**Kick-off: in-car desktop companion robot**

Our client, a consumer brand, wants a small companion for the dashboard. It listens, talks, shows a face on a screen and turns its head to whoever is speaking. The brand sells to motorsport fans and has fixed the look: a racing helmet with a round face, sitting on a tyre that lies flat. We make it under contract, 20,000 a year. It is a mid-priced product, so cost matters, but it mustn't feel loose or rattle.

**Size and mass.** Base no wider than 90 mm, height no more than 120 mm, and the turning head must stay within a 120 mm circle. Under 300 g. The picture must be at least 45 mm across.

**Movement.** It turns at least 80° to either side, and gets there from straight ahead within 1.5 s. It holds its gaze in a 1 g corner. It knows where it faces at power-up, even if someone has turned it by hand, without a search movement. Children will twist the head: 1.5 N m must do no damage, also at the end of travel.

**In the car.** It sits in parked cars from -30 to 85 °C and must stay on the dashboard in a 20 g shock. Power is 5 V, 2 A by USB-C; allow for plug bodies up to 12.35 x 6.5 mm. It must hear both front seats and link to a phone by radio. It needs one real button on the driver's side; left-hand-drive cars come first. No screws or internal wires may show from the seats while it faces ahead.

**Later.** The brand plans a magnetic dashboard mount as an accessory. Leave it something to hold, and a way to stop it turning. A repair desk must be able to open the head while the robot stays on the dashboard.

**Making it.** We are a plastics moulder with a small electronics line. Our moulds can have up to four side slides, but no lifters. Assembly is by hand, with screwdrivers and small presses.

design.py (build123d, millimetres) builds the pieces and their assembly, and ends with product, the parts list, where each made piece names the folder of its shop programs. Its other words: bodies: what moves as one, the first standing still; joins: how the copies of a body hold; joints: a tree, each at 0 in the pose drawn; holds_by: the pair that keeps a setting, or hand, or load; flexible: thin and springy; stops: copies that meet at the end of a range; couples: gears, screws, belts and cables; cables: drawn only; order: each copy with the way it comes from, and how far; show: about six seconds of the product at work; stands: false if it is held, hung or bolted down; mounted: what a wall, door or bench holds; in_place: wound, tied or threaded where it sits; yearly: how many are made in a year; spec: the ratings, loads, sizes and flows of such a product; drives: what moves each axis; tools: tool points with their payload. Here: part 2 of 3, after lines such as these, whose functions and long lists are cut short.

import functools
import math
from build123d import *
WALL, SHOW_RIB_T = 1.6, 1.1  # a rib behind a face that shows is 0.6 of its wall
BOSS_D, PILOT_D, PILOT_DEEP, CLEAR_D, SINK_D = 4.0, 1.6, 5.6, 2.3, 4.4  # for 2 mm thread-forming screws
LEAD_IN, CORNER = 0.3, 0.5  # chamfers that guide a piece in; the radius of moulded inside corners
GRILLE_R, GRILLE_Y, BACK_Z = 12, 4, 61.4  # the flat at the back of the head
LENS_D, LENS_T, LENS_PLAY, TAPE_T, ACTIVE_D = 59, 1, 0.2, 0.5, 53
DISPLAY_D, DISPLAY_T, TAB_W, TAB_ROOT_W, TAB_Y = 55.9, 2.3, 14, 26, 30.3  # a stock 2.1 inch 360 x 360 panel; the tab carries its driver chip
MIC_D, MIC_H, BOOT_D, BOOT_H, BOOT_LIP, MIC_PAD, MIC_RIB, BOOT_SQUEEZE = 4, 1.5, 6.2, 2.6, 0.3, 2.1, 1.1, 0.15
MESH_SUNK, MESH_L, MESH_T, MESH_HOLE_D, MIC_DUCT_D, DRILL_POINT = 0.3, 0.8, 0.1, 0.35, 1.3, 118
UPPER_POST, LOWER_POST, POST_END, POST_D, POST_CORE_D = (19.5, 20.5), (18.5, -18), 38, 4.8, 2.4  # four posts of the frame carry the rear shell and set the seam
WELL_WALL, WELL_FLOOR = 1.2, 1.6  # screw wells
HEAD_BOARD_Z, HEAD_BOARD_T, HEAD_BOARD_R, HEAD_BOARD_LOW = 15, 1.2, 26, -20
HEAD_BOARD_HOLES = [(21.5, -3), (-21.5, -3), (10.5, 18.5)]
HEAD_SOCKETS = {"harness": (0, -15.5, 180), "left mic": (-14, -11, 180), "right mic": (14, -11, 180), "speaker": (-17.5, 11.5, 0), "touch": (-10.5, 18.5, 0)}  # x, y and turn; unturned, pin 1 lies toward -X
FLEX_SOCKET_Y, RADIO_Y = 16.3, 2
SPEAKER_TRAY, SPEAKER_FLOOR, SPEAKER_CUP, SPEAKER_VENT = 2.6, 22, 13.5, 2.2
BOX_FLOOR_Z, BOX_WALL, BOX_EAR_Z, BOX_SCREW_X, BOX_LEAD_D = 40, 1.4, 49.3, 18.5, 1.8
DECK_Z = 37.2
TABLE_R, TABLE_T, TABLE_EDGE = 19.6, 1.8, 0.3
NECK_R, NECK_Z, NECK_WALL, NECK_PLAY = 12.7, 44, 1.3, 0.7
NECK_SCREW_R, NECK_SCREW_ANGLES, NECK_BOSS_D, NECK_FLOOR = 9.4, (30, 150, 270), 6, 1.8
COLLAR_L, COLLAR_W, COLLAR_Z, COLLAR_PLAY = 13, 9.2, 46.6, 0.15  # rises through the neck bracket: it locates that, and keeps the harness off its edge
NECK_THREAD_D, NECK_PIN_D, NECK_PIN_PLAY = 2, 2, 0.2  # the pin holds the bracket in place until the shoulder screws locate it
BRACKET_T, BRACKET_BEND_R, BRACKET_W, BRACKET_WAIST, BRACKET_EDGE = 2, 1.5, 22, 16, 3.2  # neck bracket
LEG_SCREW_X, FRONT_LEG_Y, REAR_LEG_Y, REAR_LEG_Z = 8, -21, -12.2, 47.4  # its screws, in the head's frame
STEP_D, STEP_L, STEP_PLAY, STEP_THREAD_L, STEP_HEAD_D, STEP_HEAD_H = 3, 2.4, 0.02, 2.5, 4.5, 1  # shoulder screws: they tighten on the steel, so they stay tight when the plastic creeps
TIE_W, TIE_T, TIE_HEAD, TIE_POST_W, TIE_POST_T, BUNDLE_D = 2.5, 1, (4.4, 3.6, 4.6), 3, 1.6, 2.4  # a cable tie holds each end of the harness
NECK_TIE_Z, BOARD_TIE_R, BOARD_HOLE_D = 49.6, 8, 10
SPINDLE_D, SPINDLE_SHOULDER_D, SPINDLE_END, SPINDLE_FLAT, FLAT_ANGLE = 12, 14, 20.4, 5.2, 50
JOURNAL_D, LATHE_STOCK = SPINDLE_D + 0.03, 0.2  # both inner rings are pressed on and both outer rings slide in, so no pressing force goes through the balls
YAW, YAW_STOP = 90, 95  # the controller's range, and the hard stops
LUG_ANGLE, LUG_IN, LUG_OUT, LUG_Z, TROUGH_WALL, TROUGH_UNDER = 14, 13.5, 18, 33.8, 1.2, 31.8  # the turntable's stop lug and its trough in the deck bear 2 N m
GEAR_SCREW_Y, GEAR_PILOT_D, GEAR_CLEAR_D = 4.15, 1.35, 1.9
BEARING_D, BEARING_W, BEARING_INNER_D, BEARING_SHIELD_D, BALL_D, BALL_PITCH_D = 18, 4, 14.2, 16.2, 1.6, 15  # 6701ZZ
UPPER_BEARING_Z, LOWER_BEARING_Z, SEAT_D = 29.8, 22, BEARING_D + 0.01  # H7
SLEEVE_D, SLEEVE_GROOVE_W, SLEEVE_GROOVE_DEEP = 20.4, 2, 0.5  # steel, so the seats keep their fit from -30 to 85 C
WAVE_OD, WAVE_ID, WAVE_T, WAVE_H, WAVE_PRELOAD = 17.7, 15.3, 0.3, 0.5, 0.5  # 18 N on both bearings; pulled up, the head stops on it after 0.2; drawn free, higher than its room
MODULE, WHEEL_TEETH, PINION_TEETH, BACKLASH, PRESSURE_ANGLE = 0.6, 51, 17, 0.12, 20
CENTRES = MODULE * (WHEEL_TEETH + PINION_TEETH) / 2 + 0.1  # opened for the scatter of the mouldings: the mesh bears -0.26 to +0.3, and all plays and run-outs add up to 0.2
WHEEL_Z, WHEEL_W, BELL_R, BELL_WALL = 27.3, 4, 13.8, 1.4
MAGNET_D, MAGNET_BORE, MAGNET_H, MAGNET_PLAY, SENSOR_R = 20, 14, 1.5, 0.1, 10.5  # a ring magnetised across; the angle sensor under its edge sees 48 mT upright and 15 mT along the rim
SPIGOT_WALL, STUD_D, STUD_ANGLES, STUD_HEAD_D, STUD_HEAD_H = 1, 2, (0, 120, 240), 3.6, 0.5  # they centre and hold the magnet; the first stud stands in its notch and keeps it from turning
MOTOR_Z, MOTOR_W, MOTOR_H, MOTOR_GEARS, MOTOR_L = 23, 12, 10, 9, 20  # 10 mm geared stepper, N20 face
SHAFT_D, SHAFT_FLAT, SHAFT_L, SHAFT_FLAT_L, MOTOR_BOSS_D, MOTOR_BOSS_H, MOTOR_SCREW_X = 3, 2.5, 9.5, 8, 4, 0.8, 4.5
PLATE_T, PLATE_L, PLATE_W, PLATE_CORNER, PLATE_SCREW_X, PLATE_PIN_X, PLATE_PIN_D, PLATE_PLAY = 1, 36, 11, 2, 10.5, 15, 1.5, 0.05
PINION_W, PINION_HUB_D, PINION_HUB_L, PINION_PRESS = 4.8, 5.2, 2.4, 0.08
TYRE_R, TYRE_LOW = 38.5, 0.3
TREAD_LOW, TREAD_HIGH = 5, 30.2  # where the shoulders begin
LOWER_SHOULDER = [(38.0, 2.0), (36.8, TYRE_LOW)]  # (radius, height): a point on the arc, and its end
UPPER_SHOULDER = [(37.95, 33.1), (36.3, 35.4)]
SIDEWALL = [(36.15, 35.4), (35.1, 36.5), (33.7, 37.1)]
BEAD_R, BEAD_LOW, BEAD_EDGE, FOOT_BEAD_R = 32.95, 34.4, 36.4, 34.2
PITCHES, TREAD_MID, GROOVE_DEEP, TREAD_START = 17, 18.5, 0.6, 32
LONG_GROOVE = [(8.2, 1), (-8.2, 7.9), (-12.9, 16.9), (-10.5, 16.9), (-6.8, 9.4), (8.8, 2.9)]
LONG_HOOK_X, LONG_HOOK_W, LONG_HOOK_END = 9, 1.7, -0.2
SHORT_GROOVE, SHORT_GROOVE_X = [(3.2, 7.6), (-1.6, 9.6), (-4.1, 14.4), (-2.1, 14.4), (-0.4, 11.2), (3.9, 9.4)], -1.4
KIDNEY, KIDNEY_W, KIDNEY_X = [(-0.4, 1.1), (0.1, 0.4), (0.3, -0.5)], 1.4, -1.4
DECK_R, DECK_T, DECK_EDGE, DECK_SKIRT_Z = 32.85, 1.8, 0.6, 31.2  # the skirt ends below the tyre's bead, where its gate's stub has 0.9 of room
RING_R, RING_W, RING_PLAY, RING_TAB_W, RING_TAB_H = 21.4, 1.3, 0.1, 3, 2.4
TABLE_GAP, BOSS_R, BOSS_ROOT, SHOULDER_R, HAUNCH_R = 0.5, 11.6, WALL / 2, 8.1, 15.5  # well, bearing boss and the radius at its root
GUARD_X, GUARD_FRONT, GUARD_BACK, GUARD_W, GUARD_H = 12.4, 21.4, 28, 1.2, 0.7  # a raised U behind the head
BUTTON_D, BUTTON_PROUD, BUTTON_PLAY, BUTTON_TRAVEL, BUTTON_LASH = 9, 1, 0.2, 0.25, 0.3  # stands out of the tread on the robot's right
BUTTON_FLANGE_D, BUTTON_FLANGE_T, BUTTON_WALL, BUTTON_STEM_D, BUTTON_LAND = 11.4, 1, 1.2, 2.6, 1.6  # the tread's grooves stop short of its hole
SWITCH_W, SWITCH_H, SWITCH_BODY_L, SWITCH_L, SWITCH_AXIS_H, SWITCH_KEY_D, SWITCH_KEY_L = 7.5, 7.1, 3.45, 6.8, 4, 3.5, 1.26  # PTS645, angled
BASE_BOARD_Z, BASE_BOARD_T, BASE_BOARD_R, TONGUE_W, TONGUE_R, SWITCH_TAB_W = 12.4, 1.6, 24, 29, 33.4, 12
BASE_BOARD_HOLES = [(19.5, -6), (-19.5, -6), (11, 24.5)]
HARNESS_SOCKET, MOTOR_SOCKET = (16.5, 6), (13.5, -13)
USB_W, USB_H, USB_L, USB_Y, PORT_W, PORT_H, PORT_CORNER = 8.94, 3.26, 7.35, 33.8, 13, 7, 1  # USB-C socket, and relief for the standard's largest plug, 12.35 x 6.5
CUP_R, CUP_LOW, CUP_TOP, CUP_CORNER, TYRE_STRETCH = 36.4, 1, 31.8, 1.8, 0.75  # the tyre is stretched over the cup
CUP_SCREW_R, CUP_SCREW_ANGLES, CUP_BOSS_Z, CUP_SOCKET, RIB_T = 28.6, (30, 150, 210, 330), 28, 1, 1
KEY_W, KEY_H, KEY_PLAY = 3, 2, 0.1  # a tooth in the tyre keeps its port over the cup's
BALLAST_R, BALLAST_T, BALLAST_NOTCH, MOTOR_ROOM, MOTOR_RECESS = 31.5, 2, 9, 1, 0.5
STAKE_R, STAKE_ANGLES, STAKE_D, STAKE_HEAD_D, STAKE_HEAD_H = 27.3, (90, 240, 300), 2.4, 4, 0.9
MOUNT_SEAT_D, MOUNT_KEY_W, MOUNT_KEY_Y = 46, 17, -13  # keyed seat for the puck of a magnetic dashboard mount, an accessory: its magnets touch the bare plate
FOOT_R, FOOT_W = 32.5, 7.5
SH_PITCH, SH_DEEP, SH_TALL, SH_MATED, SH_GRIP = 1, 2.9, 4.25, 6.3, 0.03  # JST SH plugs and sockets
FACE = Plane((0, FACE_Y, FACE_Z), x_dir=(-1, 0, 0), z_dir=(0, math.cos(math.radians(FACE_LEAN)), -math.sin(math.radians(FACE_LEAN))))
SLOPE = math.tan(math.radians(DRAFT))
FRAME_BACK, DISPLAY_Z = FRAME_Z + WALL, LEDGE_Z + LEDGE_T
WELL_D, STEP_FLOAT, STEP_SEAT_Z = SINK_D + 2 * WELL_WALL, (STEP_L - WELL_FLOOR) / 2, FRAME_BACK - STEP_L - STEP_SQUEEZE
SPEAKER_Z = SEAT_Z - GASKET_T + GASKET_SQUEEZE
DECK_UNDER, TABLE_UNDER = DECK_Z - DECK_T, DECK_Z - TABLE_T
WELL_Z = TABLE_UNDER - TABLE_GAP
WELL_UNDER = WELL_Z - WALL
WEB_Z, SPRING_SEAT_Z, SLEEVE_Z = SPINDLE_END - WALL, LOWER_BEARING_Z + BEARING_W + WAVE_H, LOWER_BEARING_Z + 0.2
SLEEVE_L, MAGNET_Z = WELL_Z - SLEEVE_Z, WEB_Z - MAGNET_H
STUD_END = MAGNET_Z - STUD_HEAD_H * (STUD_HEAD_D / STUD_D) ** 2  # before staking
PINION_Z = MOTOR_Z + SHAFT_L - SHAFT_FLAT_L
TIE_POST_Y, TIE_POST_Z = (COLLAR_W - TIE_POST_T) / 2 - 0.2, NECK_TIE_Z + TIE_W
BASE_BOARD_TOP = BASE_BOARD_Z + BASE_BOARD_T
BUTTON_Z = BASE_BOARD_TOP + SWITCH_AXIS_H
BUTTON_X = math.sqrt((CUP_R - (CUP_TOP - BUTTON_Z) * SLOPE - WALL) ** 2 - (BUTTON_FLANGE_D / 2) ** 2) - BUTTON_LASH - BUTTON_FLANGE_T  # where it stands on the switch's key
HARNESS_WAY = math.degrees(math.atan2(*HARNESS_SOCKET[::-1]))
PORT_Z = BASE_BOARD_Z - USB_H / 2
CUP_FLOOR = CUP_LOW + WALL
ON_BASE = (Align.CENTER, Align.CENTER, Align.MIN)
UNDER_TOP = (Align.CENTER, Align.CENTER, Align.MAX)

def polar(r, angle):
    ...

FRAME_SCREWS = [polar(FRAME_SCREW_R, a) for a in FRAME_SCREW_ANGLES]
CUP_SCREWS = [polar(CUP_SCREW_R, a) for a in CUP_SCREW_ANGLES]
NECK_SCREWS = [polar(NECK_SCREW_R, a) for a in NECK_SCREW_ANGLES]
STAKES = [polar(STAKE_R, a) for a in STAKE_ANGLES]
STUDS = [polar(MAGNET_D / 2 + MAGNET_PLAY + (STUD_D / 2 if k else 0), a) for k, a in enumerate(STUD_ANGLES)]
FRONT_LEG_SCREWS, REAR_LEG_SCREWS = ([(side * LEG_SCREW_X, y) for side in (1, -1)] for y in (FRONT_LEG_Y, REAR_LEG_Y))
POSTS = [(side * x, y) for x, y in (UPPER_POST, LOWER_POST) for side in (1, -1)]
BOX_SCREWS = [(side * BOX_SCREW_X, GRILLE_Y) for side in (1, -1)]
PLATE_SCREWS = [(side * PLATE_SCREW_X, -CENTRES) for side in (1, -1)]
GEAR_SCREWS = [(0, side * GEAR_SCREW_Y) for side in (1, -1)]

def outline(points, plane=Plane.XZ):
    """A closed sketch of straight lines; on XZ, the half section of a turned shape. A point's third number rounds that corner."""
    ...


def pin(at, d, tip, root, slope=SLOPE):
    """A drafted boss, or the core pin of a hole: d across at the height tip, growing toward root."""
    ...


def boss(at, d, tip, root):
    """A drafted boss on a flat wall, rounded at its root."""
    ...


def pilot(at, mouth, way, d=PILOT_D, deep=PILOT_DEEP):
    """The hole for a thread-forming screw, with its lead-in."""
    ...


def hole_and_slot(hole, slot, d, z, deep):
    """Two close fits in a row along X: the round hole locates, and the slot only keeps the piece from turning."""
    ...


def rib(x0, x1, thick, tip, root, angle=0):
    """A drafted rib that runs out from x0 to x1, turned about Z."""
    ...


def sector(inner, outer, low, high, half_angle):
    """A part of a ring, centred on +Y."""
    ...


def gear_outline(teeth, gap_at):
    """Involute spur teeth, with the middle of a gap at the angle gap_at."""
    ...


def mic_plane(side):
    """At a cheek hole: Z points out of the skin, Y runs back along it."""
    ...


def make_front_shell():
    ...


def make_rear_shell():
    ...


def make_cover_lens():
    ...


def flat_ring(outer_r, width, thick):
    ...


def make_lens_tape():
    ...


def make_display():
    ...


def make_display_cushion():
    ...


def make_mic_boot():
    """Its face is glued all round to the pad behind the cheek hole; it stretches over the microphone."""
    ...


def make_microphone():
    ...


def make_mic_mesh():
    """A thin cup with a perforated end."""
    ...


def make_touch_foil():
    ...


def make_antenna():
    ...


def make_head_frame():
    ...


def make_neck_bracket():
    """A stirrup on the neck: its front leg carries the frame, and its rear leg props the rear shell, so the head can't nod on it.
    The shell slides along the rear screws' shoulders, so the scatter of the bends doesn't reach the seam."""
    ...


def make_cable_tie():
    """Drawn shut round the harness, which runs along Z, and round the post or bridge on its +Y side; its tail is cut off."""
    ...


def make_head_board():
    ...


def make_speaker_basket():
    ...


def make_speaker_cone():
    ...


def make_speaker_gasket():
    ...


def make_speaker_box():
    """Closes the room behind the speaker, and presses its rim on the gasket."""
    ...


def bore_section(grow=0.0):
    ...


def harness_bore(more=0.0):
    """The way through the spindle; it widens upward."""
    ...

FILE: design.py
def make_turntable(turned=True):
    """Its spindle is moulded with stock and draft, and turned true for the bearings."""
    r, shoulder = JOURNAL_D / 2, UPPER_BEARING_Z + BEARING_W
    spindle = [(r - LEAD_IN, SPINDLE_END), (r, SPINDLE_END + LEAD_IN), (r, shoulder)] if turned else [(r + LATHE_STOCK, SPINDLE_END), (r + 2 * LATHE_STOCK, shoulder)]
    with BuildPart() as table:
        revolve(outline([(0, SPINDLE_END), *spindle, (SPINDLE_SHOULDER_D / 2, shoulder), (SPINDLE_SHOULDER_D / 2 + 0.1, TABLE_UNDER, CORNER), (TABLE_R, TABLE_UNDER), (TABLE_R, DECK_Z - TABLE_EDGE),
                         (TABLE_R - TABLE_EDGE, DECK_Z), (NECK_R + 0.1, DECK_Z, CORNER), (NECK_R, NECK_Z - LEAD_IN), (NECK_R - LEAD_IN, NECK_Z), (NECK_R - NECK_WALL, NECK_Z),
                         (NECK_R - NECK_WALL - 0.1, DECK_Z, CORNER), (0, DECK_Z)]), Axis.Z)
        add(sector(LUG_IN, LUG_OUT, LUG_Z, TABLE_UNDER, LUG_ANGLE / 2))  # stop lug
        for z, grow in ((DECK_Z, 2 * (NECK_Z - DECK_Z) * SLOPE), (COLLAR_Z - LEAD_IN, -0.05), (COLLAR_Z, -2 * LEAD_IN)):
            with BuildSketch(Plane.XY.offset(z)):
                SlotOverall(COLLAR_L + grow, COLLAR_W + grow)
        loft(ruled=True)
        add(Pos(0, TIE_POST_Y) * rib(-TIE_POST_W / 2 + 0.05, TIE_POST_W / 2 - 0.05, TIE_POST_T - 0.1, TIE_POST_Z, NECK_Z + BRACKET_T))  # for the cable tie
        for at, angle in zip(NECK_SCREWS, NECK_SCREW_ANGLES):
            add(pin(at, NECK_BOSS_D, NECK_Z, DECK_Z))
            add(rib(COLLAR_W / 2 - 1, NECK_SCREW_R, 3 if at[1] > 0 else 2, NECK_Z - 0.5, DECK_Z, angle))
        with Locations(Rot(0, 0, FLAT_ANGLE) * Pos(SPINDLE_FLAT, 0, SPINDLE_END)):  # the flat that drives the spindle
            Box(2, SPINDLE_D, LOWER_BEARING_Z - SPINDLE_END + 0.2, align=(Align.MIN, Align.CENTER, Align.MIN), mode=Mode.SUBTRACT)
        add(harness_bore(), mode=Mode.SUBTRACT)
        add(neck_counterbores(), mode=Mode.SUBTRACT)
        add([pin(at, CLEAR_D, NECK_Z, NECK_Z - NECK_FLOOR, slope=0) for at in NECK_SCREWS], mode=Mode.SUBTRACT)
        add([pilot(at, SPINDLE_END, 1, d=GEAR_PILOT_D) for at in GEAR_SCREWS], mode=Mode.SUBTRACT)
    return table.part


def neck_counterbores():
    return [pin(at, SINK_D, NECK_Z - NECK_FLOOR, TABLE_UNDER - CORNER) for at in NECK_SCREWS]


def sleeve_outside():
    """The sleeve's half section outside, from its lower end: a groove locks it in the deck."""
    r, groove, middle = SLEEVE_D / 2, SLEEVE_D / 2 - SLEEVE_GROOVE_DEEP, (SPRING_SEAT_Z + UPPER_BEARING_Z) / 2 - SLEEVE_Z
    low, high = middle - SLEEVE_GROOVE_W / 2, middle + SLEEVE_GROOVE_W / 2
    return [(r, 0), (r, low), (groove, low), (groove, high), (r, high), (r, SLEEVE_L)]


def make_bearing_sleeve():
    """Both bearing seats and the shoulder between them. It is knurled, and the deck is moulded round it."""
    r, low, high = SEAT_D / 2, SPRING_SEAT_Z - SLEEVE_Z, UPPER_BEARING_Z - SLEEVE_Z
    with BuildPart() as sleeve:
        revolve(outline([*sleeve_outside(), (r + LEAD_IN, SLEEVE_L), (r, SLEEVE_L - LEAD_IN), (r, high), (SHOULDER_R, high), (SHOULDER_R, low), (r, low), (r, LEAD_IN), (r + LEAD_IN, 0)]), Axis.Z)
    return sleeve.part


def make_bearing_inner():
    with BuildPart() as ring:
        add(flat_ring(BEARING_INNER_D / 2, (BEARING_INNER_D - SPINDLE_D) / 2, BEARING_W))
        chamfer(ring.edges().filter_by(GeomType.CIRCLE).group_by(SortBy.RADIUS)[0], 0.2)
        with Locations((0, 0, BEARING_W / 2)):
            Torus(BALL_PITCH_D / 2, BALL_D / 2 + 0.03, mode=Mode.SUBTRACT)  # raceway
    return ring.part


def make_bearing_outer():
    """With the balls and their shields."""
    inner, shield, outer = BEARING_INNER_D / 2 + 0.03, BEARING_SHIELD_D / 2, BEARING_D / 2
    half = [(inner, 0.3), (shield, 0.3), (shield, 0), (outer - 0.2, 0), (outer, 0.2)]
    with BuildPart() as ring:
        revolve(outline([*half, *((r, BEARING_W - z) for r, z in half[::-1])]), Axis.Z)
        with Locations((0, 0, BEARING_W / 2)):
            Torus(BALL_PITCH_D / 2, BALL_D / 2)
    return ring.part


def make_wave_washer():
    wave = (WAVE_H + WAVE_PRELOAD - WAVE_T) / 2
    edge = lambda d: Edge.make_spline([(*polar(d / 2, a), wave + wave * math.cos(math.radians(3 * a))) for a in range(0, 360, 10)], periodic=True)
    with BuildPart() as washer:
        extrude(Face.make_surface_from_curves(edge(WAVE_ID), edge(WAVE_OD)), amount=WAVE_T, dir=(0, 0, 1))
    return washer.part


def make_output_gear(staked=True):
    """A bell: its web is screwed under the spindle, and its teeth stand up round the bearing boss."""
    inner, top = BELL_R - BELL_WALL, WHEEL_Z + WHEEL_W
    with BuildPart() as gear:
        with BuildSketch(Plane.XY.offset(WHEEL_Z)):
            add(gear_outline(WHEEL_TEETH, -90))
            Circle(BELL_R - 0.5, mode=Mode.SUBTRACT)
        extrude(amount=WHEEL_W)
        revolve(outline([(0, WEB_Z), (BELL_R - 0.12, WEB_Z, CORNER), (BELL_R, WHEEL_Z), (BELL_R, top), (inner + 0.1, top), (inner - 0.05, SPINDLE_END, CORNER),
                         (BEARING_INNER_D / 2, SPINDLE_END, CORNER), (BEARING_INNER_D / 2, LOWER_BEARING_Z), (0, LOWER_BEARING_Z)]), Axis.Z)
        with BuildSketch(Plane.XY.offset(SPINDLE_END)):  # socket for the spindle's end and its flat
            Circle(JOURNAL_D / 2 + 0.01)
            with Locations(Rot(0, 0, FLAT_ANGLE) * Pos(SPINDLE_FLAT + 0.02, 0)):
                Rectangle(2, SPINDLE_D, align=(Align.MIN, Align.CENTER), mode=Mode.SUBTRACT)
        extrude(amount=LOWER_BEARING_Z - SPINDLE_END, mode=Mode.SUBTRACT)
        spigot = (MAGNET_BORE - MAGNET_PLAY) / 2
        revolve(outline([(spigot - SPIGOT_WALL, WEB_Z), (spigot - SPIGOT_WALL, MAGNET_Z), (spigot - LEAD_IN, MAGNET_Z), (spigot, MAGNET_Z + LEAD_IN), (spigot, WEB_Z)]), Axis.Z)
        add([pin(at, STUD_D, MAGNET_Z if staked else STUD_END, WEB_Z, slope=0) for at in STUDS])
        if staked:
            add([pin(at, STUD_HEAD_D, MAGNET_Z - STUD_HEAD_H, MAGNET_Z, slope=0) for at in STUDS])
        with BuildSketch(Plane.XY.offset(WEB_Z)):
            add(bore_section())
            with Locations(GEAR_SCREWS):
                Circle(GEAR_CLEAR_D / 2)
        extrude(amount=WALL, mode=Mode.SUBTRACT)
    return gear.part


def make_angle_magnet():
    """Its notch lies opposite the angle sensor, and never passes over it."""
    with BuildPart() as magnet:
        add(flat_ring(MAGNET_D / 2, (MAGNET_D - MAGNET_BORE) / 2, MAGNET_H))
        chamfer(magnet.edges().filter_by(GeomType.CIRCLE), 0.15)
        with Locations(polar(MAGNET_D / 2, STUD_ANGLES[0])):
            Cylinder((STUD_D + MAGNET_PLAY) / 2, MAGNET_H, align=ON_BASE, mode=Mode.SUBTRACT)
    return magnet.part


def make_pinion():
    """Pressed on the motor's D-shaft, down to the end of the flat. A hand that twists the head pulls the stepper over its poles at about 85 N mm here, which asks 25 MPa of the teeth."""
    top, bore_r = PINION_HUB_L + PINION_W, (SHAFT_D - PINION_PRESS) / 2
    with BuildPart() as pinion:
        Cylinder(PINION_HUB_D / 2, PINION_HUB_L, align=ON_BASE)
        extrude(Plane.XY.offset(PINION_HUB_L) * gear_outline(PINION_TEETH, 90 + 180 / PINION_TEETH), amount=PINION_W)
        with BuildSketch():
            Circle(bore_r)
            with Locations((0, SHAFT_FLAT - SHAFT_D / 2 - PINION_PRESS / 2)):
                Rectangle(SHAFT_D, SHAFT_D, align=(Align.CENTER, Align.MIN), mode=Mode.SUBTRACT)
        extrude(amount=top, mode=Mode.SUBTRACT)
        chamfer(pinion.faces().sort_by(Axis.Z)[0].inner_wires()[0].edges(), 0.2)
    return pinion.part


def make_stepper():
    with BuildPart() as motor:
        Box(MOTOR_W, MOTOR_H, 1.5, align=UNDER_TOP)  # the gearbox's front plate
        with Locations((0, 0, 1 - MOTOR_GEARS)):
            Box(MOTOR_W, MOTOR_H, 1, align=UNDER_TOP)
        with Locations(*((side * (MOTOR_W / 2 - 1.1), side * (1.1 - MOTOR_H / 2), -0.5) for side in (1, -1))):
            Cylinder(1, MOTOR_GEARS - 1, align=UNDER_TOP)  # posts between the plates
        with Locations((-1.8, -1.8, 0.8 - MOTOR_GEARS)):
            Cylinder(2.9, 3.2, align=ON_BASE)  # the middle gears
        Cylinder(MOTOR_BOSS_D / 2, MOTOR_BOSS_H, align=ON_BASE)
        Cylinder(SHAFT_D / 2 + 0.03, 4, mode=Mode.SUBTRACT)
        with GridLocations(2 * MOTOR_SCREW_X, 0, 2, 1):
            Cylinder(0.8, 4, mode=Mode.SUBTRACT)  # tapped M1.6
        with Locations((0, 0, -MOTOR_GEARS)):
            Cylinder(MOTOR_H / 2 - 0.05, MOTOR_L - MOTOR_GEARS, align=UNDER_TOP)  # the can with both windings
        with Locations((MOTOR_H / 2, 0, 3 - MOTOR_L)):
            Box(2, 4, 4.5, align=ON_BASE)  # terminals
    return motor.part


def make_stepper_shaft():
    with BuildPart() as shaft:
        with Locations((0, 0, -4.5)):
            Cylinder(SHAFT_D / 2, SHAFT_L + 4.5, align=ON_BASE)
            Cylinder(3.4, 2.8, align=ON_BASE)  # the gearbox's last wheel
        with Locations((0, SHAFT_FLAT - SHAFT_D / 2, SHAFT_L - SHAFT_FLAT_L)):
            Box(SHAFT_D, SHAFT_D, SHAFT_L, align=(Align.CENTER, Align.MIN, Align.MIN), mode=Mode.SUBTRACT)
        chamfer(shaft.faces().sort_by(Axis.Z)[-1].edges(), 0.2)
    return shaft.part


PLATE_HOLES = [(0, MOTOR_BOSS_D + PLATE_PLAY), *((side * x, d) for side in (1, -1) for x, d in ((MOTOR_SCREW_X, 1.8), (PLATE_SCREW_X, CLEAR_D)))]


def make_motor_bracket():
    """The slot for the deck's second pin runs along the plate, so both pins still set the gears' centre distance."""
    with BuildPart() as plate:
        with BuildSketch():
            RectangleRounded(PLATE_L, PLATE_W, PLATE_CORNER)
            for x, d in PLATE_HOLES:
                with Locations((x, 0)):
                    Circle(d / 2, mode=Mode.SUBTRACT)
        extrude(amount=PLATE_T)
        add(hole_and_slot((PLATE_PIN_X, 0), (-PLATE_PIN_X, 0), PLATE_PIN_D + PLATE_PLAY, 0, PLATE_T), mode=Mode.SUBTRACT)
    return plate.part


# ---------------------------------------------------------------- base
def port(start, end):
    """The relief for a USB-C plug, from y = start out to y = end."""
    with BuildPart() as relief:
        for y in (start, end):
            grow = 2 * (y - CUP_R + WALL) * SLOPE * 2
            with BuildSketch(Plane((0, y, PORT_Z), x_dir=(-1, 0, 0), z_dir=(0, 1, 0))):
                RectangleRounded(PORT_W + grow, PORT_H + grow, PORT_CORNER + grow / 2)
        loft(ruled=True)
    return relief.part


def button_hole(play, end):
    """Along -X, from inside the cup out to end."""
    return Pos(0, 0, BUTTON_Z) * Rot(0, -90, 0) * pin((0, 0), BUTTON_D + 2 * play, CUP_R - 3, end)


def tread_section(deep=0.0):
    """The tread from shoulder to shoulder, or the floor of its grooves, closed toward the axis."""
    (low_mid, low_end), (high_mid, high_end) = ([(r - deep * k, z) for (r, z), k in zip(points, (1.1, 1.5))] for points in (LOWER_SHOULDER, UPPER_SHOULDER))
    with BuildSketch(Plane.XZ) as section:
        with BuildLine():
            ThreePointArc(low_end, low_mid, (TYRE_R - deep, TREAD_LOW))
            Line((TYRE_R - deep, TREAD_LOW), (TYRE_R - deep, TREAD_HIGH))
            ThreePointArc((TYRE_R - deep, TREAD_HIGH), high_mid, high_end)
            Polyline(high_end, (0, high_end[1]), (0, TYRE_LOW), low_end)
        make_face()
    return section.sketch


def groove_sketches(way, depth):
    """The long groove, the short groove and the kidney of the upper (1) or lower (-1) half, cast from the axis onto a plane at that depth."""
    flat = lambda x, z: (depth * math.tan(x / TYRE_R), TREAD_MID + way * z)
    left, right = LONG_HOOK_X - LONG_HOOK_W / 2, LONG_HOOK_X + LONG_HOOK_W / 2
    points = list(LONG_GROOVE)
    if way < 0:  # the lower grooves run out at the foot
        points[2:4] = [(x - 1, z + 2) for x, z in points[2:4]]
    with BuildSketch() as long:
        with BuildLine():
            Polyline(flat(left, LONG_HOOK_END), *(flat(*p) for p in points))
            ThreePointArc(flat(*points[-1]), flat(right - 0.3, points[-1][1] - 0.6), flat(right, points[-1][1] - 1.5))
            Line(flat(right, points[-1][1] - 1.5), flat(right, LONG_HOOK_END))
            ThreePointArc(flat(right, LONG_HOOK_END), flat(LONG_HOOK_X, LONG_HOOK_END - LONG_HOOK_W / 2), flat(left, LONG_HOOK_END))
        make_face()
    with BuildSketch() as short:
        with BuildLine():
            lean = (depth - UPPER_SHOULDER[0][0]) * 0.6  # its end wall stands square to the shoulder
            Polyline(*(flat(x - lean / 2, z + lean) if k in (2, 3) else flat(x, z) for k, (x, z) in enumerate(SHORT_GROOVE)))
            (x0, z0), (x1, z1) = SHORT_GROOVE[0], SHORT_GROOVE[-1]
            ThreePointArc(flat(x1, z1), flat((x0 + x1 + z1 - z0) / 2, (z0 + z1 + x0 - x1) / 2), flat(x0, z0))
        make_face()
    with BuildSketch() as kidney:
        SlotArc(Edge.make_three_point_arc(*(flat(*p) for p in KIDNEY)), KIDNEY_W)
    return [Plane.XZ.offset(depth) * groove.sketch for groove in (long, short, kidney)]


@functools.cache
def tread():
    """The solid tread with all its grooves: the lower half mirrors the upper, half a pitch behind."""
    floor, grooves = Solid.revolve(tread_section(GROOVE_DEEP).face(), 360, Axis.Z), []
    for way in (1, -1):
        for along, inner, outer in zip((0, SHORT_GROOVE_X, KIDNEY_X), groove_sketches(way, TYRE_R - 5.5), groove_sketches(way, TYRE_R + 0.5)):
            with BuildPart() as groove:
                loft([inner, outer], ruled=True)
                add(floor, mode=Mode.SUBTRACT)
                Cylinder(LOWER_SHOULDER[1][0] - 2 * GROOVE_DEEP, 2 * DECK_Z + 2, mode=Mode.SUBTRACT)
            grooves += [groove.part.solid().rotate(Axis.Z, TREAD_START + math.degrees(along / TYRE_R) + (k - (way < 0) / 2) * 360 / PITCHES, transform=True) for k in range(PITCHES)]
    with BuildPart() as body:
        revolve(tread_section(), Axis.Z)
        add(grooves, mode=Mode.SUBTRACT)
    return body.part


def cup_radius(z):
    return CUP_R - (CUP_TOP - z) * SLOPE


def tyre_room():
    """The inside of the tyre, between its two beads."""
    corner = CUP_LOW + CUP_CORNER
    return outline([(0, TYRE_LOW), (FOOT_BEAD_R, TYRE_LOW), (FOOT_BEAD_R, CUP_LOW + 0.3), (cup_radius(corner) - TYRE_STRETCH, corner + 0.3), (CUP_R - TYRE_STRETCH, CUP_TOP), (BEAD_R + 1.2, CUP_TOP),
                    (BEAD_R, BEAD_LOW - 1.4), (BEAD_R, BEAD_EDGE), (BEAD_R + 0.45, SIDEWALL[-1][1]), (0, SIDEWALL[-1][1])])


def tyre_key(play=0.0):
    """The tooth under the tyre's upper bead, or with play its notch in the cup's rim."""
    return Solid.make_box(KEY_W + 2 * play, WALL + 0.8 + 3 * play, KEY_H + play + 0.5, Plane((-KEY_W / 2 - play, -CUP_R - 0.8, CUP_TOP - KEY_H - play)))


@functools.cache
def make_tyre():
    with BuildPart() as tyre:
        add(tread())
        add(button_hole(BUTTON_LAND, TYRE_R + 1) & Solid.make_cylinder(TYRE_R, TREAD_HIGH))
        with BuildSketch(Plane.XZ):
            with BuildLine():
                ThreePointArc(*SIDEWALL)
                Polyline(SIDEWALL[-1], (0, SIDEWALL[-1][1]), (0, SIDEWALL[0][1]), SIDEWALL[0])
            make_face()
        revolve(axis=Axis.Z)
        revolve(tyre_room(), Axis.Z, mode=Mode.SUBTRACT)
        add(tyre_key())
        add([port(CUP_R - 3, TYRE_R + 1), button_hole(2 * BUTTON_PLAY, TYRE_R + 1)], mode=Mode.SUBTRACT)
    return tyre.part


def ring_tabs(play=0.0):
    """Three tabs under the bright ring, or with play their slots in the deck."""
    with BuildSketch() as tabs:
        with PolarLocations(RING_R, 3, start_angle=90):
            Rectangle(6, RING_TAB_W + 2 * play)
        Circle(RING_R - 0.1 + play, mode=Mode.INTERSECT)
        Circle(RING_R - RING_W + 0.1 - play, mode=Mode.SUBTRACT)
    return tabs.sketch


def make_bright_ring():
    with BuildPart() as ring:
        with Locations((0, 0, WELL_Z)):
            add(flat_ring(RING_R, RING_W, DECK_Z - WELL_Z))
        fillet(ring.edges().group_by(Axis.Z)[-1], 0.15)
        extrude(Plane.XY.offset(WELL_Z) * ring_tabs(), amount=-RING_TAB_H)
    return ring.part


def trough(wall=0.0):
    """The way of the turntable's lug in the deck; its ends are the stops. With a wall, the pan round it."""
    half_angle = YAW_STOP + LUG_ANGLE / 2 + math.degrees(wall / LUG_IN)
    low = WELL_UNDER - (WELL_UNDER - TROUGH_UNDER) * wall / TROUGH_WALL
    return sector(LUG_IN - TABLE_GAP - wall, LUG_OUT + TABLE_GAP + wall, low, WELL_Z, half_angle)

@functools.cache
def make_deck():
    well_r, root_r, plate_top = RING_R + RING_PLAY, BOSS_R + 0.3, MOTOR_Z + PLATE_T
    with BuildPart() as deck:
        revolve(outline([*((r, SLEEVE_Z + z) for r, z in sleeve_outside()), (well_r, WELL_Z), (well_r, DECK_Z), (DECK_R - DECK_EDGE, DECK_Z), (DECK_R - 0.1, DECK_Z - DECK_EDGE), (DECK_R, DECK_SKIRT_Z),
                         (DECK_R - 1.3, DECK_SKIRT_Z), (DECK_R - 1.35, DECK_UNDER, CORNER - 0.2), (well_r + 1.4, DECK_UNDER, CORNER), (well_r + 1.3, WELL_UNDER), (HAUNCH_R, WELL_UNDER),
                         (root_r + BOSS_ROOT + 0.1, TROUGH_UNDER), (root_r, TROUGH_UNDER, BOSS_ROOT), (BOSS_R, SLEEVE_Z)]), Axis.Z)
        add(trough(TROUGH_WALL))
        with BuildSketch(Plane.XY.offset(DECK_Z)):
            with Locations((0, GUARD_FRONT)):
                Rectangle(2 * GUARD_X, GUARD_BACK - GUARD_FRONT, align=(Align.CENTER, Align.MIN))
                Rectangle(2 * (GUARD_X - GUARD_W), GUARD_BACK - GUARD_FRONT - GUARD_W, align=(Align.CENTER, Align.MIN), mode=Mode.SUBTRACT)
        extrude(amount=GUARD_H)
        add([boss(at, BOSS_D, CUP_BOSS_Z, DECK_UNDER) for at in CUP_SCREWS])
        add([boss(at, BOSS_D, BASE_BOARD_TOP, DECK_UNDER) if math.hypot(*at) > well_r + 3 else pin(at, BOSS_D, BASE_BOARD_TOP, WELL_UNDER + 0.5) for at in BASE_BOARD_HOLES])
        for side, at in zip((1, -1), PLATE_SCREWS):  # seats for the motor bracket, each with a locating pin
            add(pin(at, BOSS_D, plate_top, DECK_UNDER + 0.5))
            add(Pos(0, -CENTRES) * rib(PLATE_SCREW_X + 1, PLATE_PIN_X + 1, PLATE_PIN_D + 0.1, plate_top, DECK_UNDER + 0.5, 90 - 90 * side))
            add(pin((side * PLATE_PIN_X, -CENTRES), PLATE_PIN_D, MOTOR_Z - 0.5, plate_top, slope=0))
        revolve(outline([(BOSS_R + 1, WELL_Z), (well_r, WELL_Z), (well_r, DECK_Z), (BOSS_R + 1, DECK_Z)]), Axis.Z, mode=Mode.SUBTRACT)
        add(trough(), mode=Mode.SUBTRACT)
        add([pilot(at, CUP_BOSS_Z, 1, deep=DECK_UNDER - CUP_BOSS_Z) for at in CUP_SCREWS], mode=Mode.SUBTRACT)
        add([pilot(at, BASE_BOARD_TOP, 1) for at in BASE_BOARD_HOLES], mode=Mode.SUBTRACT)
        add([pilot(at, plate_top, 1, deep=WELL_UNDER - plate_top) for at in PLATE_SCREWS], mode=Mode.SUBTRACT)
        extrude(Plane.XY.offset(WELL_Z) * ring_tabs(RING_PLAY), amount=-WALL, mode=Mode.SUBTRACT)
    return deck.part


def make_button():
    """Along Z from the switch's key: a flange that keeps it in the cup, and a hollow cap with a stem.
    The lash at its flange takes up the tolerances, so the switch is never held down; damping grease keeps it quiet, and in its hole until the base is shut."""
    r, flange, stem, top = BUTTON_D / 2, BUTTON_FLANGE_D / 2, BUTTON_STEM_D / 2, TYRE_R + TYRE_STRETCH + BUTTON_PROUD - BUTTON_X
    with BuildPart() as button:
        revolve(outline([(0, 0), (stem - 0.1, 0), (stem, top - WALL, CORNER), (r - BUTTON_WALL - 0.1, top - WALL, CORNER), (r - BUTTON_WALL, 0), (flange - CORNER, 0), (flange, CORNER),
                         (flange, BUTTON_FLANGE_T), (r, BUTTON_FLANGE_T), (r - 0.1, top, 0.8), (0, top)]), Axis.Z)
    return button.part


def make_switch_body():
    """It stands on z = 0; the tip of its key is at x = 0 and looks to -x."""
    with BuildPart() as body:
        with Locations((SWITCH_KEY_L, 0)):
            Box(SWITCH_BODY_L, SWITCH_W, SWITCH_H, align=(Align.MIN, Align.CENTER, Align.MIN))
            with GridLocations(0, SWITCH_W - 0.3, 1, 2):  # the frame's two legs
                Box(SWITCH_L, 0.3, SWITCH_AXIS_H, align=(Align.MIN, Align.CENTER, Align.MIN))
        with BuildSketch(Plane.YZ.shift_origin((0, 0, SWITCH_AXIS_H))):
            Circle(SWITCH_KEY_D / 2 + 0.03)
        extrude(amount=2 * SWITCH_KEY_L + BUTTON_TRAVEL, mode=Mode.SUBTRACT)
    return body.part


def make_switch_key():
    with BuildPart() as key:
        with BuildSketch(Plane.YZ.shift_origin((0, 0, SWITCH_AXIS_H))):
            Circle(SWITCH_KEY_D / 2)
        extrude(amount=2 * SWITCH_KEY_L)
        chamfer(key.edges().sort_by(Axis.X)[0], 0.2)
    return key.part


def base_board_outline():
    with BuildSketch() as board:
        Rectangle(TONGUE_W, USB_Y - 0.9, align=(Align.CENTER, Align.MIN))
        Circle(TONGUE_R, mode=Mode.INTERSECT)
        Circle(BASE_BOARD_R)
        Rectangle(BUTTON_X - SWITCH_KEY_L + 0.2, SWITCH_TAB_W, align=(Align.MAX, Align.CENTER))
        fillet(board.vertices().filter_by(lambda v: abs(abs(v.X) - TONGUE_W / 2) < 0.01 and v.Y > 0 or abs(abs(v.Y) - SWITCH_TAB_W / 2) < 0.01), 2)
        with Locations((0, -CENTRES - 2)):
            RectangleRounded(MOTOR_W + 3, MOTOR_H + 6, 1, mode=Mode.SUBTRACT)
        Circle(BOARD_HOLE_D / 2, mode=Mode.SUBTRACT)  # passes the harness's plug
        with Locations(Rot(0, 0, HARNESS_WAY) * Pos(BOARD_TIE_R, 0)), GridLocations(0, TIE_POST_W + TIE_T + 0.6, 1, 2):  # for the cable tie
            RectangleRounded(TIE_W + 1, TIE_T + 0.6, 0.5, mode=Mode.SUBTRACT)
    return board.sketch


def make_base_board():
    with BuildPart() as board:
        extrude(base_board_outline(), amount=BASE_BOARD_T)
        with Locations(BASE_BOARD_HOLES):
            Hole(1.1)
    return board.part


def make_usb_socket():
    """USB Type-C receptacle: it lies on z = 0, its mouth at y = 0 opens to +y."""
    with BuildPart() as socket:
        with BuildSketch(Plane.XZ.shift_origin((0, 0, USB_H / 2))):
            RectangleRounded(USB_W, USB_H, 1.3)
        extrude(amount=USB_L)
        with BuildSketch(Plane.XZ.shift_origin((0, 0, USB_H / 2))):
            RectangleRounded(8.34, 2.56, 1.2)
        extrude(amount=6.2, mode=Mode.SUBTRACT)
        with Locations((0, -USB_L + 0.5, USB_H / 2)):
            Box(6.7, 5.1, 0.7, align=(Align.CENTER, Align.MIN, Align.CENTER))  # tongue
    return socket.part


def make_flex_socket():
    """12 ways at 0.5 mm, with a hinged lid; the flex enters at +y."""
    with BuildPart() as socket:
        with Locations((0, 1.6)):
            Box(9.1, 5.6, 2, align=ON_BASE)
        with Locations((0, 4, 0.8)):
            Box(6.6, 4, 0.4, mode=Mode.SUBTRACT)
    return socket.part


def sh_socket(ways):
    """The mouth opens to +z; a slot in one wall keys the plug."""
    with BuildPart() as socket:
        Box((ways + 2) * SH_PITCH, SH_DEEP, SH_TALL, align=ON_BASE)
        with Locations((0, 0, 1.2)):
            Box((ways + 0.9) * SH_PITCH, SH_DEEP - 0.9, SH_TALL, align=ON_BASE, mode=Mode.SUBTRACT)
            Box(0.8, SH_DEEP, SH_TALL, align=(Align.CENTER, Align.MIN, Align.MIN), mode=Mode.SUBTRACT)
    return socket.part


def sh_plug(ways):
    with BuildPart() as plug:
        with Locations((0, 0, 1.2)):
            Box((ways + 0.9) * SH_PITCH + SH_GRIP, SH_DEEP - 0.9 + SH_GRIP, SH_TALL - 1.2, align=ON_BASE)
            Box(0.7, SH_DEEP / 2 - 0.1, SH_TALL - 1.2, align=(Align.CENTER, Align.MIN, Align.MIN))
        with Locations((0, 0, SH_TALL)):
            Box((ways + 1) * SH_PITCH, SH_DEEP - 0.2, SH_MATED - SH_TALL, align=ON_BASE)
    return plug.part


def make_socket_2():
    return sh_socket(2)


def make_socket_4():
    return sh_socket(4)


def make_socket_8():
    return sh_socket(8)


def make_plug_2():
    return sh_plug(2)


def make_plug_4():
    return sh_plug(4)


def make_plug_8():
    return sh_plug(8)


def cup_counterbores():
    return [pin(at, SINK_D, CUP_BOSS_Z - WALL, CUP_LOW) for at in CUP_SCREWS]


def mount_seat():
    """The opening in the cup's floor. It widens downward as a lead-in; the tongue that covers the motor is its key."""
    with BuildPart() as seat:
        for z, grow in ((CUP_FLOOR, 0), (CUP_LOW, LEAD_IN)):
            with BuildSketch(Plane.XY.offset(z)) as opening:
                Circle(MOUNT_SEAT_D / 2 + grow)
                with Locations((0, MOUNT_KEY_Y - grow)):
                    Rectangle(MOUNT_KEY_W - 2 * grow, MOUNT_SEAT_D, align=(Align.CENTER, Align.MAX), mode=Mode.SUBTRACT)
                fillet(opening.vertices().filter_by(lambda v: v.Y < MOUNT_KEY_Y / 2), 1.5)
        loft(ruled=True)
    return seat.part


def make_base_cup(staked=True):
    """Three studs pass through the ballast plate and are heat-staked over it."""
    corner, plate_top = CUP_LOW + CUP_CORNER, CUP_FLOOR + BALLAST_T
    with BuildPart() as cup:
        revolve(outline([(0, CUP_LOW), (cup_radius(corner) - CUP_CORNER, CUP_LOW), (cup_radius(corner), corner), (CUP_R, CUP_TOP), (CUP_R - WALL, CUP_TOP),
                         (cup_radius(CUP_FLOOR) - WALL, CUP_FLOOR, 2 * CORNER), (0, CUP_FLOOR)]), Axis.Z)
        for at, angle in zip(CUP_SCREWS, CUP_SCREW_ANGLES):
            add(boss(at, WELL_D, CUP_BOSS_Z + CUP_SOCKET, CUP_FLOOR))
            add(rib(CUP_SCREW_R + 2, CUP_R - WALL + 0.4, RIB_T, CUP_BOSS_Z - 2, CUP_FLOOR - 0.2, angle))
        add(cup_counterbores(), mode=Mode.SUBTRACT)
        add([pin(at, CLEAR_D, CUP_BOSS_Z, CUP_BOSS_Z - WALL, slope=0) for at in CUP_SCREWS], mode=Mode.SUBTRACT)
        add([pin(at, BOSS_D + 0.15, CUP_BOSS_Z, CUP_BOSS_Z + CUP_SOCKET, slope=0.2) for at in CUP_SCREWS], mode=Mode.SUBTRACT)  # sockets for the deck's posts
        add([port(CUP_R - 3, CUP_R + 1), button_hole(BUTTON_PLAY, CUP_R + 1), mount_seat()], mode=Mode.SUBTRACT)
        add(tyre_key(KEY_PLAY), mode=Mode.SUBTRACT)
        with BuildSketch(Plane.XY.offset(CUP_FLOOR)):  # room under the motor
            with Locations((0, -CENTRES)):
                RectangleRounded(MOTOR_W + 2 * MOTOR_ROOM, MOTOR_H + 2 * MOTOR_ROOM, 2)
        extrude(amount=-MOTOR_RECESS, mode=Mode.SUBTRACT)
        with Locations([(x, y, CUP_FLOOR) for x, y in STAKES]):
            Cylinder(STAKE_D / 2, BALLAST_T + (0 if staked else STAKE_HEAD_H * (STAKE_HEAD_D / STAKE_D) ** 2), align=ON_BASE)
        if staked:
            with Locations([(x, y, plate_top) for x, y in STAKES]):
                Cylinder(STAKE_HEAD_D / 2, STAKE_HEAD_H, align=ON_BASE)
    return cup.part


def make_ballast_plate():
    """Steadies the robot. It lies bare in the mount's seat, where magnets pull it onto the cup's floor, and screens the angle sensor from them."""
    with BuildPart() as plate:
        with BuildSketch() as blank:
            Circle(BALLAST_R)
            for at, angle in zip(CUP_SCREWS, CUP_SCREW_ANGLES):
                with Locations(polar(CUP_SCREW_R + BALLAST_NOTCH / 2, angle)):
                    SlotCenterToCenter(BALLAST_NOTCH, BALLAST_NOTCH, rotation=angle, mode=Mode.SUBTRACT)
            fillet(blank.vertices().filter_by(lambda v: abs(math.hypot(v.X, v.Y) - BALLAST_R) < 0.01 and abs(v.Y) > 1), 1)
            with Locations((0, -CENTRES)):
                RectangleRounded(MOTOR_W + 2 * MOTOR_ROOM, MOTOR_H + 2 * MOTOR_ROOM, 2, mode=Mode.SUBTRACT)
            with Locations(STAKES):
                Circle(STAKE_D / 2 + 0.1, mode=Mode.SUBTRACT)
        extrude(amount=BALLAST_T)
    return plate.part


def make_foot_ring():
    """Double-sided acrylic foam tape, which sticks the robot to the dashboard: 20 g asks 0.04 MPa of it in shear and 0.1 in tension, and it bears 0.5.
    On a desk or a magnetic mount, its lower liner stays on."""
    return flat_ring(FOOT_R, FOOT_W, CUP_LOW)


def pan_screw(d, length, head_d, head_h, point):
    with BuildPart() as screw:
        revolve(outline([(0, -length), (d / 2 - (0.4 * d if point else 0.2), -length), (d / 2, (0.8 * d if point else 0.2) - length), (d / 2, 0), (head_d / 2, 0), (head_d / 2, 0.55 * head_h), (0.33 * head_d, head_h), (0, head_h)]), Axis.Z)
        with BuildSketch(Plane.XY.offset(head_h)):  # cross recess
            Rectangle(0.5 * head_d, 0.12 * head_d)
            Rectangle(0.12 * head_d, 0.5 * head_d)
        extrude(amount=-head_h / 2, mode=Mode.SUBTRACT)
    return screw.part


def make_screw():
    return pan_screw(2, 6, 3.8, 1.66, True)


def make_gear_screw():
    return pan_screw(1.7, 6, 3.2, 1.41, True)


def make_neck_screw():
    return pan_screw(NECK_THREAD_D, 4, 4, 1.6, False)


def make_shoulder_screw():
    with BuildPart() as screw:
        add(pan_screw(NECK_THREAD_D, STEP_L + STEP_THREAD_L, STEP_HEAD_D, STEP_HEAD_H, False))
        revolve(outline([(0, 0), (STEP_D / 2, 0), (STEP_D / 2, 0.1 - STEP_L), (STEP_D / 2 - 0.1, -STEP_L), (0, -STEP_L)]), Axis.Z)
    return screw.part


def make_motor_screw():
    return pan_screw(1.6, 2.5, 3.2, 1.3, False)


# ---------------------------------------------------------------- places
HEAD, FLIP, MOTOR = FACE.location, Rot(180, 0, 0), Pos(0, -CENTRES)
HEAD_BOARD_TOP = HEAD_BOARD_Z + HEAD_BOARD_T
ON_HEAD_BOARD = {name: HEAD * Pos(x, y, HEAD_BOARD_TOP) * Rot(0, 0, turn) for name, (x, y, turn) in HEAD_SOCKETS.items()}
UNDER_BASE_BOARD = {name: Pos(*at, BASE_BOARD_Z - SH_DEEP / 2) * Rot(0, 0, way) * Rot(0, -90, 0) * Rot(0, 0, 90) * Pos(0, 0, -SH_TALL / 2)
                    for name, at, way in (("harness", HARNESS_SOCKET, HARNESS_WAY), ("motor", MOTOR_SOCKET, 90))}
MICS = [HEAD * mic_plane(side).location * Pos(0, 0, -MIC_PAD) for side in (1, -1)]
SPEAKER, SWITCH_PLACE = HEAD * Pos(0, GRILLE_Y, SPEAKER_Z), Pos(-BUTTON_X, 0, BASE_BOARD_TOP)
BOARD_TIE = Rot(0, 0, HARNESS_WAY) * Pos(BOARD_TIE_R, 0, BASE_BOARD_Z - BUNDLE_D / 2) * Rot(0, -90, 0) * Rot(0, 0, -90)
NECK_TIE = Pos(0, TIE_POST_Y - (TIE_POST_T + BUNDLE_D) / 2, NECK_TIE_Z)

if __name__ == "__main__":
    screw, neck_screw, gear_screw, motor_screw = make_screw(), make_neck_screw(), make_gear_screw(), make_motor_screw()
    inner, outer, mesh, boot, microphone = make_bearing_inner(), make_bearing_outer(), make_mic_mesh(), make_mic_boot(), make_microphone()
    tie, shoulder_screw = make_cable_tie(), make_shoulder_screw()
    socket_2, socket_4, plug_2, plug_4, plug_8 = make_socket_2(), make_socket_4(), make_plug_2(), make_plug_4(), make_plug_8()
    assembly = Compound(children=[
        Location() * make_base_cup(),  # Base cup-1
        Pos(0, 0, CUP_FLOOR) * make_ballast_plate(),  # Ballast plate-1
        Location() * make_tyre(),  # Tyre-1
        Location() * make_foot_ring(),  # Foot ring-1
        Location() * make_deck(),  # Deck-1
        Location() * make_bright_ring(),  # Bright ring-1
        Pos(-BUTTON_X, 0, BUTTON_Z) * Rot(0, -90, 0) * make_button(),  # Button-1
        Pos(0, 0, SLEEVE_Z) * make_bearing_sleeve(),  # Bearing sleeve-1
        *[Pos(0, 0, z) * outer for z in (UPPER_BEARING_Z, LOWER_BEARING_Z)],  # Bearing outer ring
        *[Pos(0, 0, z) * inner for z in (UPPER_BEARING_Z, LOWER_BEARING_Z)],  # Bearing inner ring
        Pos(0, 0, LOWER_BEARING_Z + BEARING_W - WAVE_PRELOAD / 2) * make_wave_washer(),  # Wave washer-1
        Location() * make_turntable(),  # Turntable-1
        Location() * make_output_gear(),  # Output gear-1
        Pos(0, 0, MAGNET_Z) * make_angle_magnet(),  # Angle magnet-1
        *[Pos(*at, WEB_Z) * FLIP * gear_screw for at in GEAR_SCREWS],  # Gear screw
        MOTOR * Pos(0, 0, MOTOR_Z) * make_motor_bracket(),  # Motor bracket-1
        MOTOR * Pos(0, 0, MOTOR_Z) * make_stepper(),  # Stepper-1
        MOTOR * Pos(0, 0, MOTOR_Z) * make_stepper_shaft(),  # Stepper shaft-1
        *[MOTOR * Pos(side * MOTOR_SCREW_X, 0, MOTOR_Z + PLATE_T) * motor_screw for side in (1, -1)],  # Motor screw
        MOTOR * Pos(0, 0, PINION_Z) * make_pinion(),  # Pinion-1
        Pos(0, 0, BASE_BOARD_Z) * make_base_board(),  # Base board-1
        Pos(0, USB_Y, BASE_BOARD_Z) * Rot(0, 180, 0) * make_usb_socket(),  # USB socket-1
        SWITCH_PLACE * make_switch_body(),  # Switch body-1
        SWITCH_PLACE * make_switch_key(),  # Switch key-1
        *[place * tie for place in (BOARD_TIE, NECK_TIE)],  # Cable tie
        UNDER_BASE_BOARD["harness"] * make_socket_8(),  # Base harness socket-1
        UNDER_BASE_BOARD["motor"] * make_socket_4(),  # Motor socket-1
        *[place * plug_8 for place in (UNDER_BASE_BOARD["harness"], ON_HEAD_BOARD["harness"])],  # Harness plug
        *[place * plug_4 for place in (UNDER_BASE_BOARD["motor"], ON_HEAD_BOARD["right mic"], ON_HEAD_BOARD["left mic"])],  # Four-way plug
        HEAD * make_front_shell(),  # Front shell-1
        HEAD * make_rear_shell(),  # Rear shell-1
        HEAD * make_cover_lens(),  # Cover lens-1
        HEAD * Pos(0, 0, LENS_T) * make_lens_tape(),  # Lens tape-1
        HEAD * Pos(0, 0, DISPLAY_Z) * make_display(),  # Display-1
        HEAD * Pos(0, 0, DISPLAY_Z + DISPLAY_T) * make_display_cushion(),  # Display cushion-1
        *[place * Pos(0, 0, MIC_PAD - MESH_SUNK) * mesh for place in MICS],  # Mic mesh
        *[place * boot for place in MICS],  # Mic boot
        *[place * Pos(0, 0, BOOT_LIP + MIC_H - BOOT_H) * microphone for place in MICS],  # Microphone
        HEAD * make_touch_foil(),  # Touch foil-1
        HEAD * make_antenna(),  # Antenna-1
        HEAD * make_head_frame(),  # Head frame-1
        Location() * make_neck_bracket(),  # Neck bracket-1
        HEAD * Pos(0, 0, HEAD_BOARD_Z) * make_head_board(),  # Head board-1
        HEAD * Pos(0, FLEX_SOCKET_Y, HEAD_BOARD_TOP) * make_flex_socket(),  # Flex socket-1
        ON_HEAD_BOARD["harness"] * make_socket_8(),  # Head harness socket-1
        *[ON_HEAD_BOARD[name] * socket_4 for name in ("right mic", "left mic")],  # Mic socket
        *[ON_HEAD_BOARD[name] * socket_2 for name in ("speaker", "touch")],  # Two-way socket
        *[ON_HEAD_BOARD[name] * plug_2 for name in ("speaker", "touch")],  # Two-way plug
        SPEAKER * make_speaker_basket(),  # Speaker basket-1
        SPEAKER * make_speaker_cone(),  # Speaker cone-1
        SPEAKER * make_speaker_gasket(),  # Speaker gasket-1
        HEAD * Pos(0, GRILLE_Y) * make_speaker_box(),  # Speaker box-1
        *[HEAD * Pos(*at, STEP_SEAT_Z) * FLIP * shoulder_screw for at in FRONT_LEG_SCREWS],  # Shoulder screw
        *[HEAD * Pos(*at, REAR_LEG_Z + STEP_L) * shoulder_screw for at in REAR_LEG_SCREWS],  # Shoulder screw
        *[Pos(*at, NECK_Z - NECK_FLOOR) * FLIP * neck_screw for at in NECK_SCREWS],  # Neck screw
        *[HEAD * Pos(*at, FRAME_BACK) * screw for at in FRAME_SCREWS],  # Screw
        *[HEAD * Pos(*at, HEAD_BOARD_TOP) * screw for at in HEAD_BOARD_HOLES],  # Screw
        *[HEAD * Pos(*at, BOX_EAR_Z) * FLIP * screw for at in BOX_SCREWS],  # Screw
        *[HEAD * Pos(*at, POST_END + WELL_FLOOR) * screw for at in POSTS],  # Screw
        *[Pos(*at, MOTOR_Z) * FLIP * screw for at in PLATE_SCREWS],  # Screw
        *[Pos(*at, BASE_BOARD_Z) * FLIP * screw for at in BASE_BOARD_HOLES],  # Screw
        *[Pos(*at, CUP_BOSS_Z - WALL) * FLIP * screw for at in CUP_SCREWS],  # Screw
    ])


# ---------------------------------------------------------------- product
def copies(name, first, last=None):
    return [f"{name}-{k}" for k in range(first, (last or first) + 1)]


def wires(colours, d, *stations):
    """Wires side by side, from pin 1 on. A station: body, frame, point and direction in that frame, and the wires' pitch along its X (0: a round bundle)."""
    def through(k, body, frame, point, way, pitch):
        count = len(colours)
        aside = ((k - (count - 1) / 2) * pitch, 0) if pitch else polar(0.18 * d * count, 180 + (-1) ** k * (k // 2 + 0.5) * 360 / count)
        return [body, list(Plane(frame).from_local_coords(Vector(point) + Vector(aside))), list((Location((0, 0, 0), frame.orientation) * Pos(*way)).position)]
    return [{"d": d, "finish": f"{colour} rubber", "through": [through(k, *station) for station in stations]} for k, colour in enumerate(colours)]


def made(folder, material, finish, **more):
    return {"folder": folder, "material": material, "finish": finish, **more}


def put(*names, way=(0, 0, 1), travel=20):
    return {"put": list(names), "from": list(way), "travel": travel}


UP, DOWN, BACKWARD, FORWARD = (0, 0, 1), (0, 0, -1), tuple(FACE.z_dir), tuple(-FACE.z_dir)
PLUG_END, PLUG_TOP = (0, 0, SH_MATED), HEAD_BOARD_TOP + SH_MATED
TAG_Y = GRILLE_Y - (SPEAKER_FLOOR + SPEAKER_CUP) / 4
STEPPER = "geared stepper motor 10 x 12 x 20, 5 V, 39 ohm, 128 mA, 51.1:1"
LOUDSPEAKER = "small loudspeaker 28 x 5, 8 ohm, 2 W"
BEARING, SWITCH = "ball bearing 6701ZZ 12 x 18 x 4", "angled tactile switch PTS645VL39, through-hole, 1.3 N"
SATIN_WHITE, BLACK = "#f2f2f2 plastic", "#1c1c1c plastic"
HEAD_SOCKET_COPIES = ["Flex socket-1", "Head harness socket-1", *copies("Mic socket", 1, 2), *copies("Two-way socket", 1, 2)]
BASE_SOCKET_COPIES = ["USB socket-1", "Base harness socket-1", "Motor socket-1"]
HEAD_PLUGS = [("Harness plug-2", "Head harness socket-1"), *zip(copies("Four-way plug", 2, 3), copies("Mic socket", 1, 2)), *zip(copies("Two-way plug", 1, 2), copies("Two-way socket", 1, 2))]
BASE_PLUGS = {"harness": ("Harness plug-1", "Base harness socket-1"), "motor": ("Four-way plug-1", "Motor socket-1")}
axis_of = lambda place: tuple(Plane(place).z_dir)
OVER_REAR_LEG = [list(FACE.z_dir * 4), list(FACE.y_dir * 11.5), list(FACE.z_dir * 50)]

product = {
    "name": "In-car companion robot",
    "yearly": 20000,
    "pieces": {
        "Front shell": made("front_shell", "PC-ABS", SATIN_WHITE),
        "Rear shell": made("rear_shell", "PC-ABS", SATIN_WHITE),
        "Head frame": made("head_frame", "PC-ABS", BLACK),
        "Speaker box": made("speaker_box", "PC-ABS", BLACK),
        "Turntable": made("turntable", "PA6-GF30", BLACK),
        "Deck": made("deck", "PC-ABS", BLACK),
        "Base cup": made("base_cup", "PC-ABS", BLACK, set=True),
        "Tyre": made("tyre", "TPE", "#161616 rubber"),
        "Bright ring": made("bright_ring", "ABS", "chrome"),
        "Button": made("button", "ABS", BLACK),
        "Output gear": made("output_gear", "acetal (POM)", "white plastic", set=True),
        "Pinion": made("pinion", "acetal (POM)", "white plastic"),
        "Mic boot": made("mic_boot", "rubber EPDM", "dark grey rubber"),
        "Bearing sleeve": made("bearing_sleeve", "free-cutting steel 11SMnPb30", "blackened steel"),
        "Motor bracket": made("motor_bracket", "steel DC01", "zinc steel"),
        "Neck bracket": made("neck_bracket", "steel DC01", "zinc steel", threads=[
            *({"male": False, "d": 2, "pitch": 0.4, "from": [*at, NECK_Z], "to": [*at, NECK_Z + BRACKET_T]} for at in NECK_SCREWS),
            *({"male": False, "d": 2, "pitch": 0.4, "from": list(FACE.from_local_coords((*at, z))), "to": list(FACE.from_local_coords((*at, z + BRACKET_T)))}
              for screws, z in ((FRONT_LEG_SCREWS, FRAME_BACK), (REAR_LEG_SCREWS, REAR_LEG_Z - BRACKET_T)) for at in screws)]),
        "Ballast plate": made("ballast_plate", "steel DC01", "zinc steel"),
        "Lens tape": made("lens_tape", "foam", "black rubber"),
        "Display cushion": made("display_cushion", "foam", "dark grey rubber"),
        "Speaker gasket": made("speaker_gasket", "foam", "dark grey rubber"),
        "Foot ring": made("foot_ring", "foam", "black rubber"),
        "Head board": made("head_board", "FR4", "green"),
        "Base board": made("base_board", "FR4", "green"),
        "Cover lens": {"bought": "round smoked cover glass 59 x 1, strengthened", "material": "glass", "finish": "#0a0a0a clear", "grams": 6.8},
        "Display": {"bought": "2.1 inch round IPS display module 360 x 360, quad SPI with frame memory, backlight and 12-way flex, 3.3 V, 0.3 W", "material": "glass", "finish": "#1e1e1e plastic", "grams": 12},
        "Microphone": {"bought": "digital MEMS microphone capsule 4 x 1.5 with lead, 3.3 V", "material": "stainless steel 304", "finish": "steel", "grams": 0.1},
        "Mic mesh": {"bought": "acoustic mesh cap 1.8 x 0.8", "material": "stainless steel 304", "finish": "steel", "grams": 0.004},
        "Touch foil": {"bought": "self-adhesive copper touch foil with lead", "material": "PET", "finish": "copper", "grams": 0.2, "flexible": True},
        "Antenna": {"bought": "self-adhesive 2.4 GHz flex antenna with U.FL lead", "material": "PET", "finish": "black plastic", "grams": 0.3, "flexible": True},
        "Speaker basket": {"bought": LOUDSPEAKER, "material": "steel DC01", "finish": "zinc steel", "grams": 5.2},
        "Speaker cone": {"bought": LOUDSPEAKER, "material": "PET", "finish": "black plastic", "grams": 0.2, "flexible": True},
        "Stepper": {"bought": STEPPER, "material": "steel DC01", "finish": "steel", "grams": 11, "threads": [
            {"male": False, "d": 1.6, "pitch": 0.35, "from": [side * MOTOR_SCREW_X, 0, 0], "to": [side * MOTOR_SCREW_X, 0, -1.5]} for side in (1, -1)]},
        "Stepper shaft": {"bought": STEPPER, "material": "stainless steel 303", "finish": "steel", "grams": 1},
        "Bearing outer ring": {"bought": BEARING, "material": "bearing steel 100Cr6", "finish": "steel", "grams": 1.9},
        "Bearing inner ring": {"bought": BEARING, "material": "bearing steel 100Cr6", "finish": "steel", "grams": 1.2},
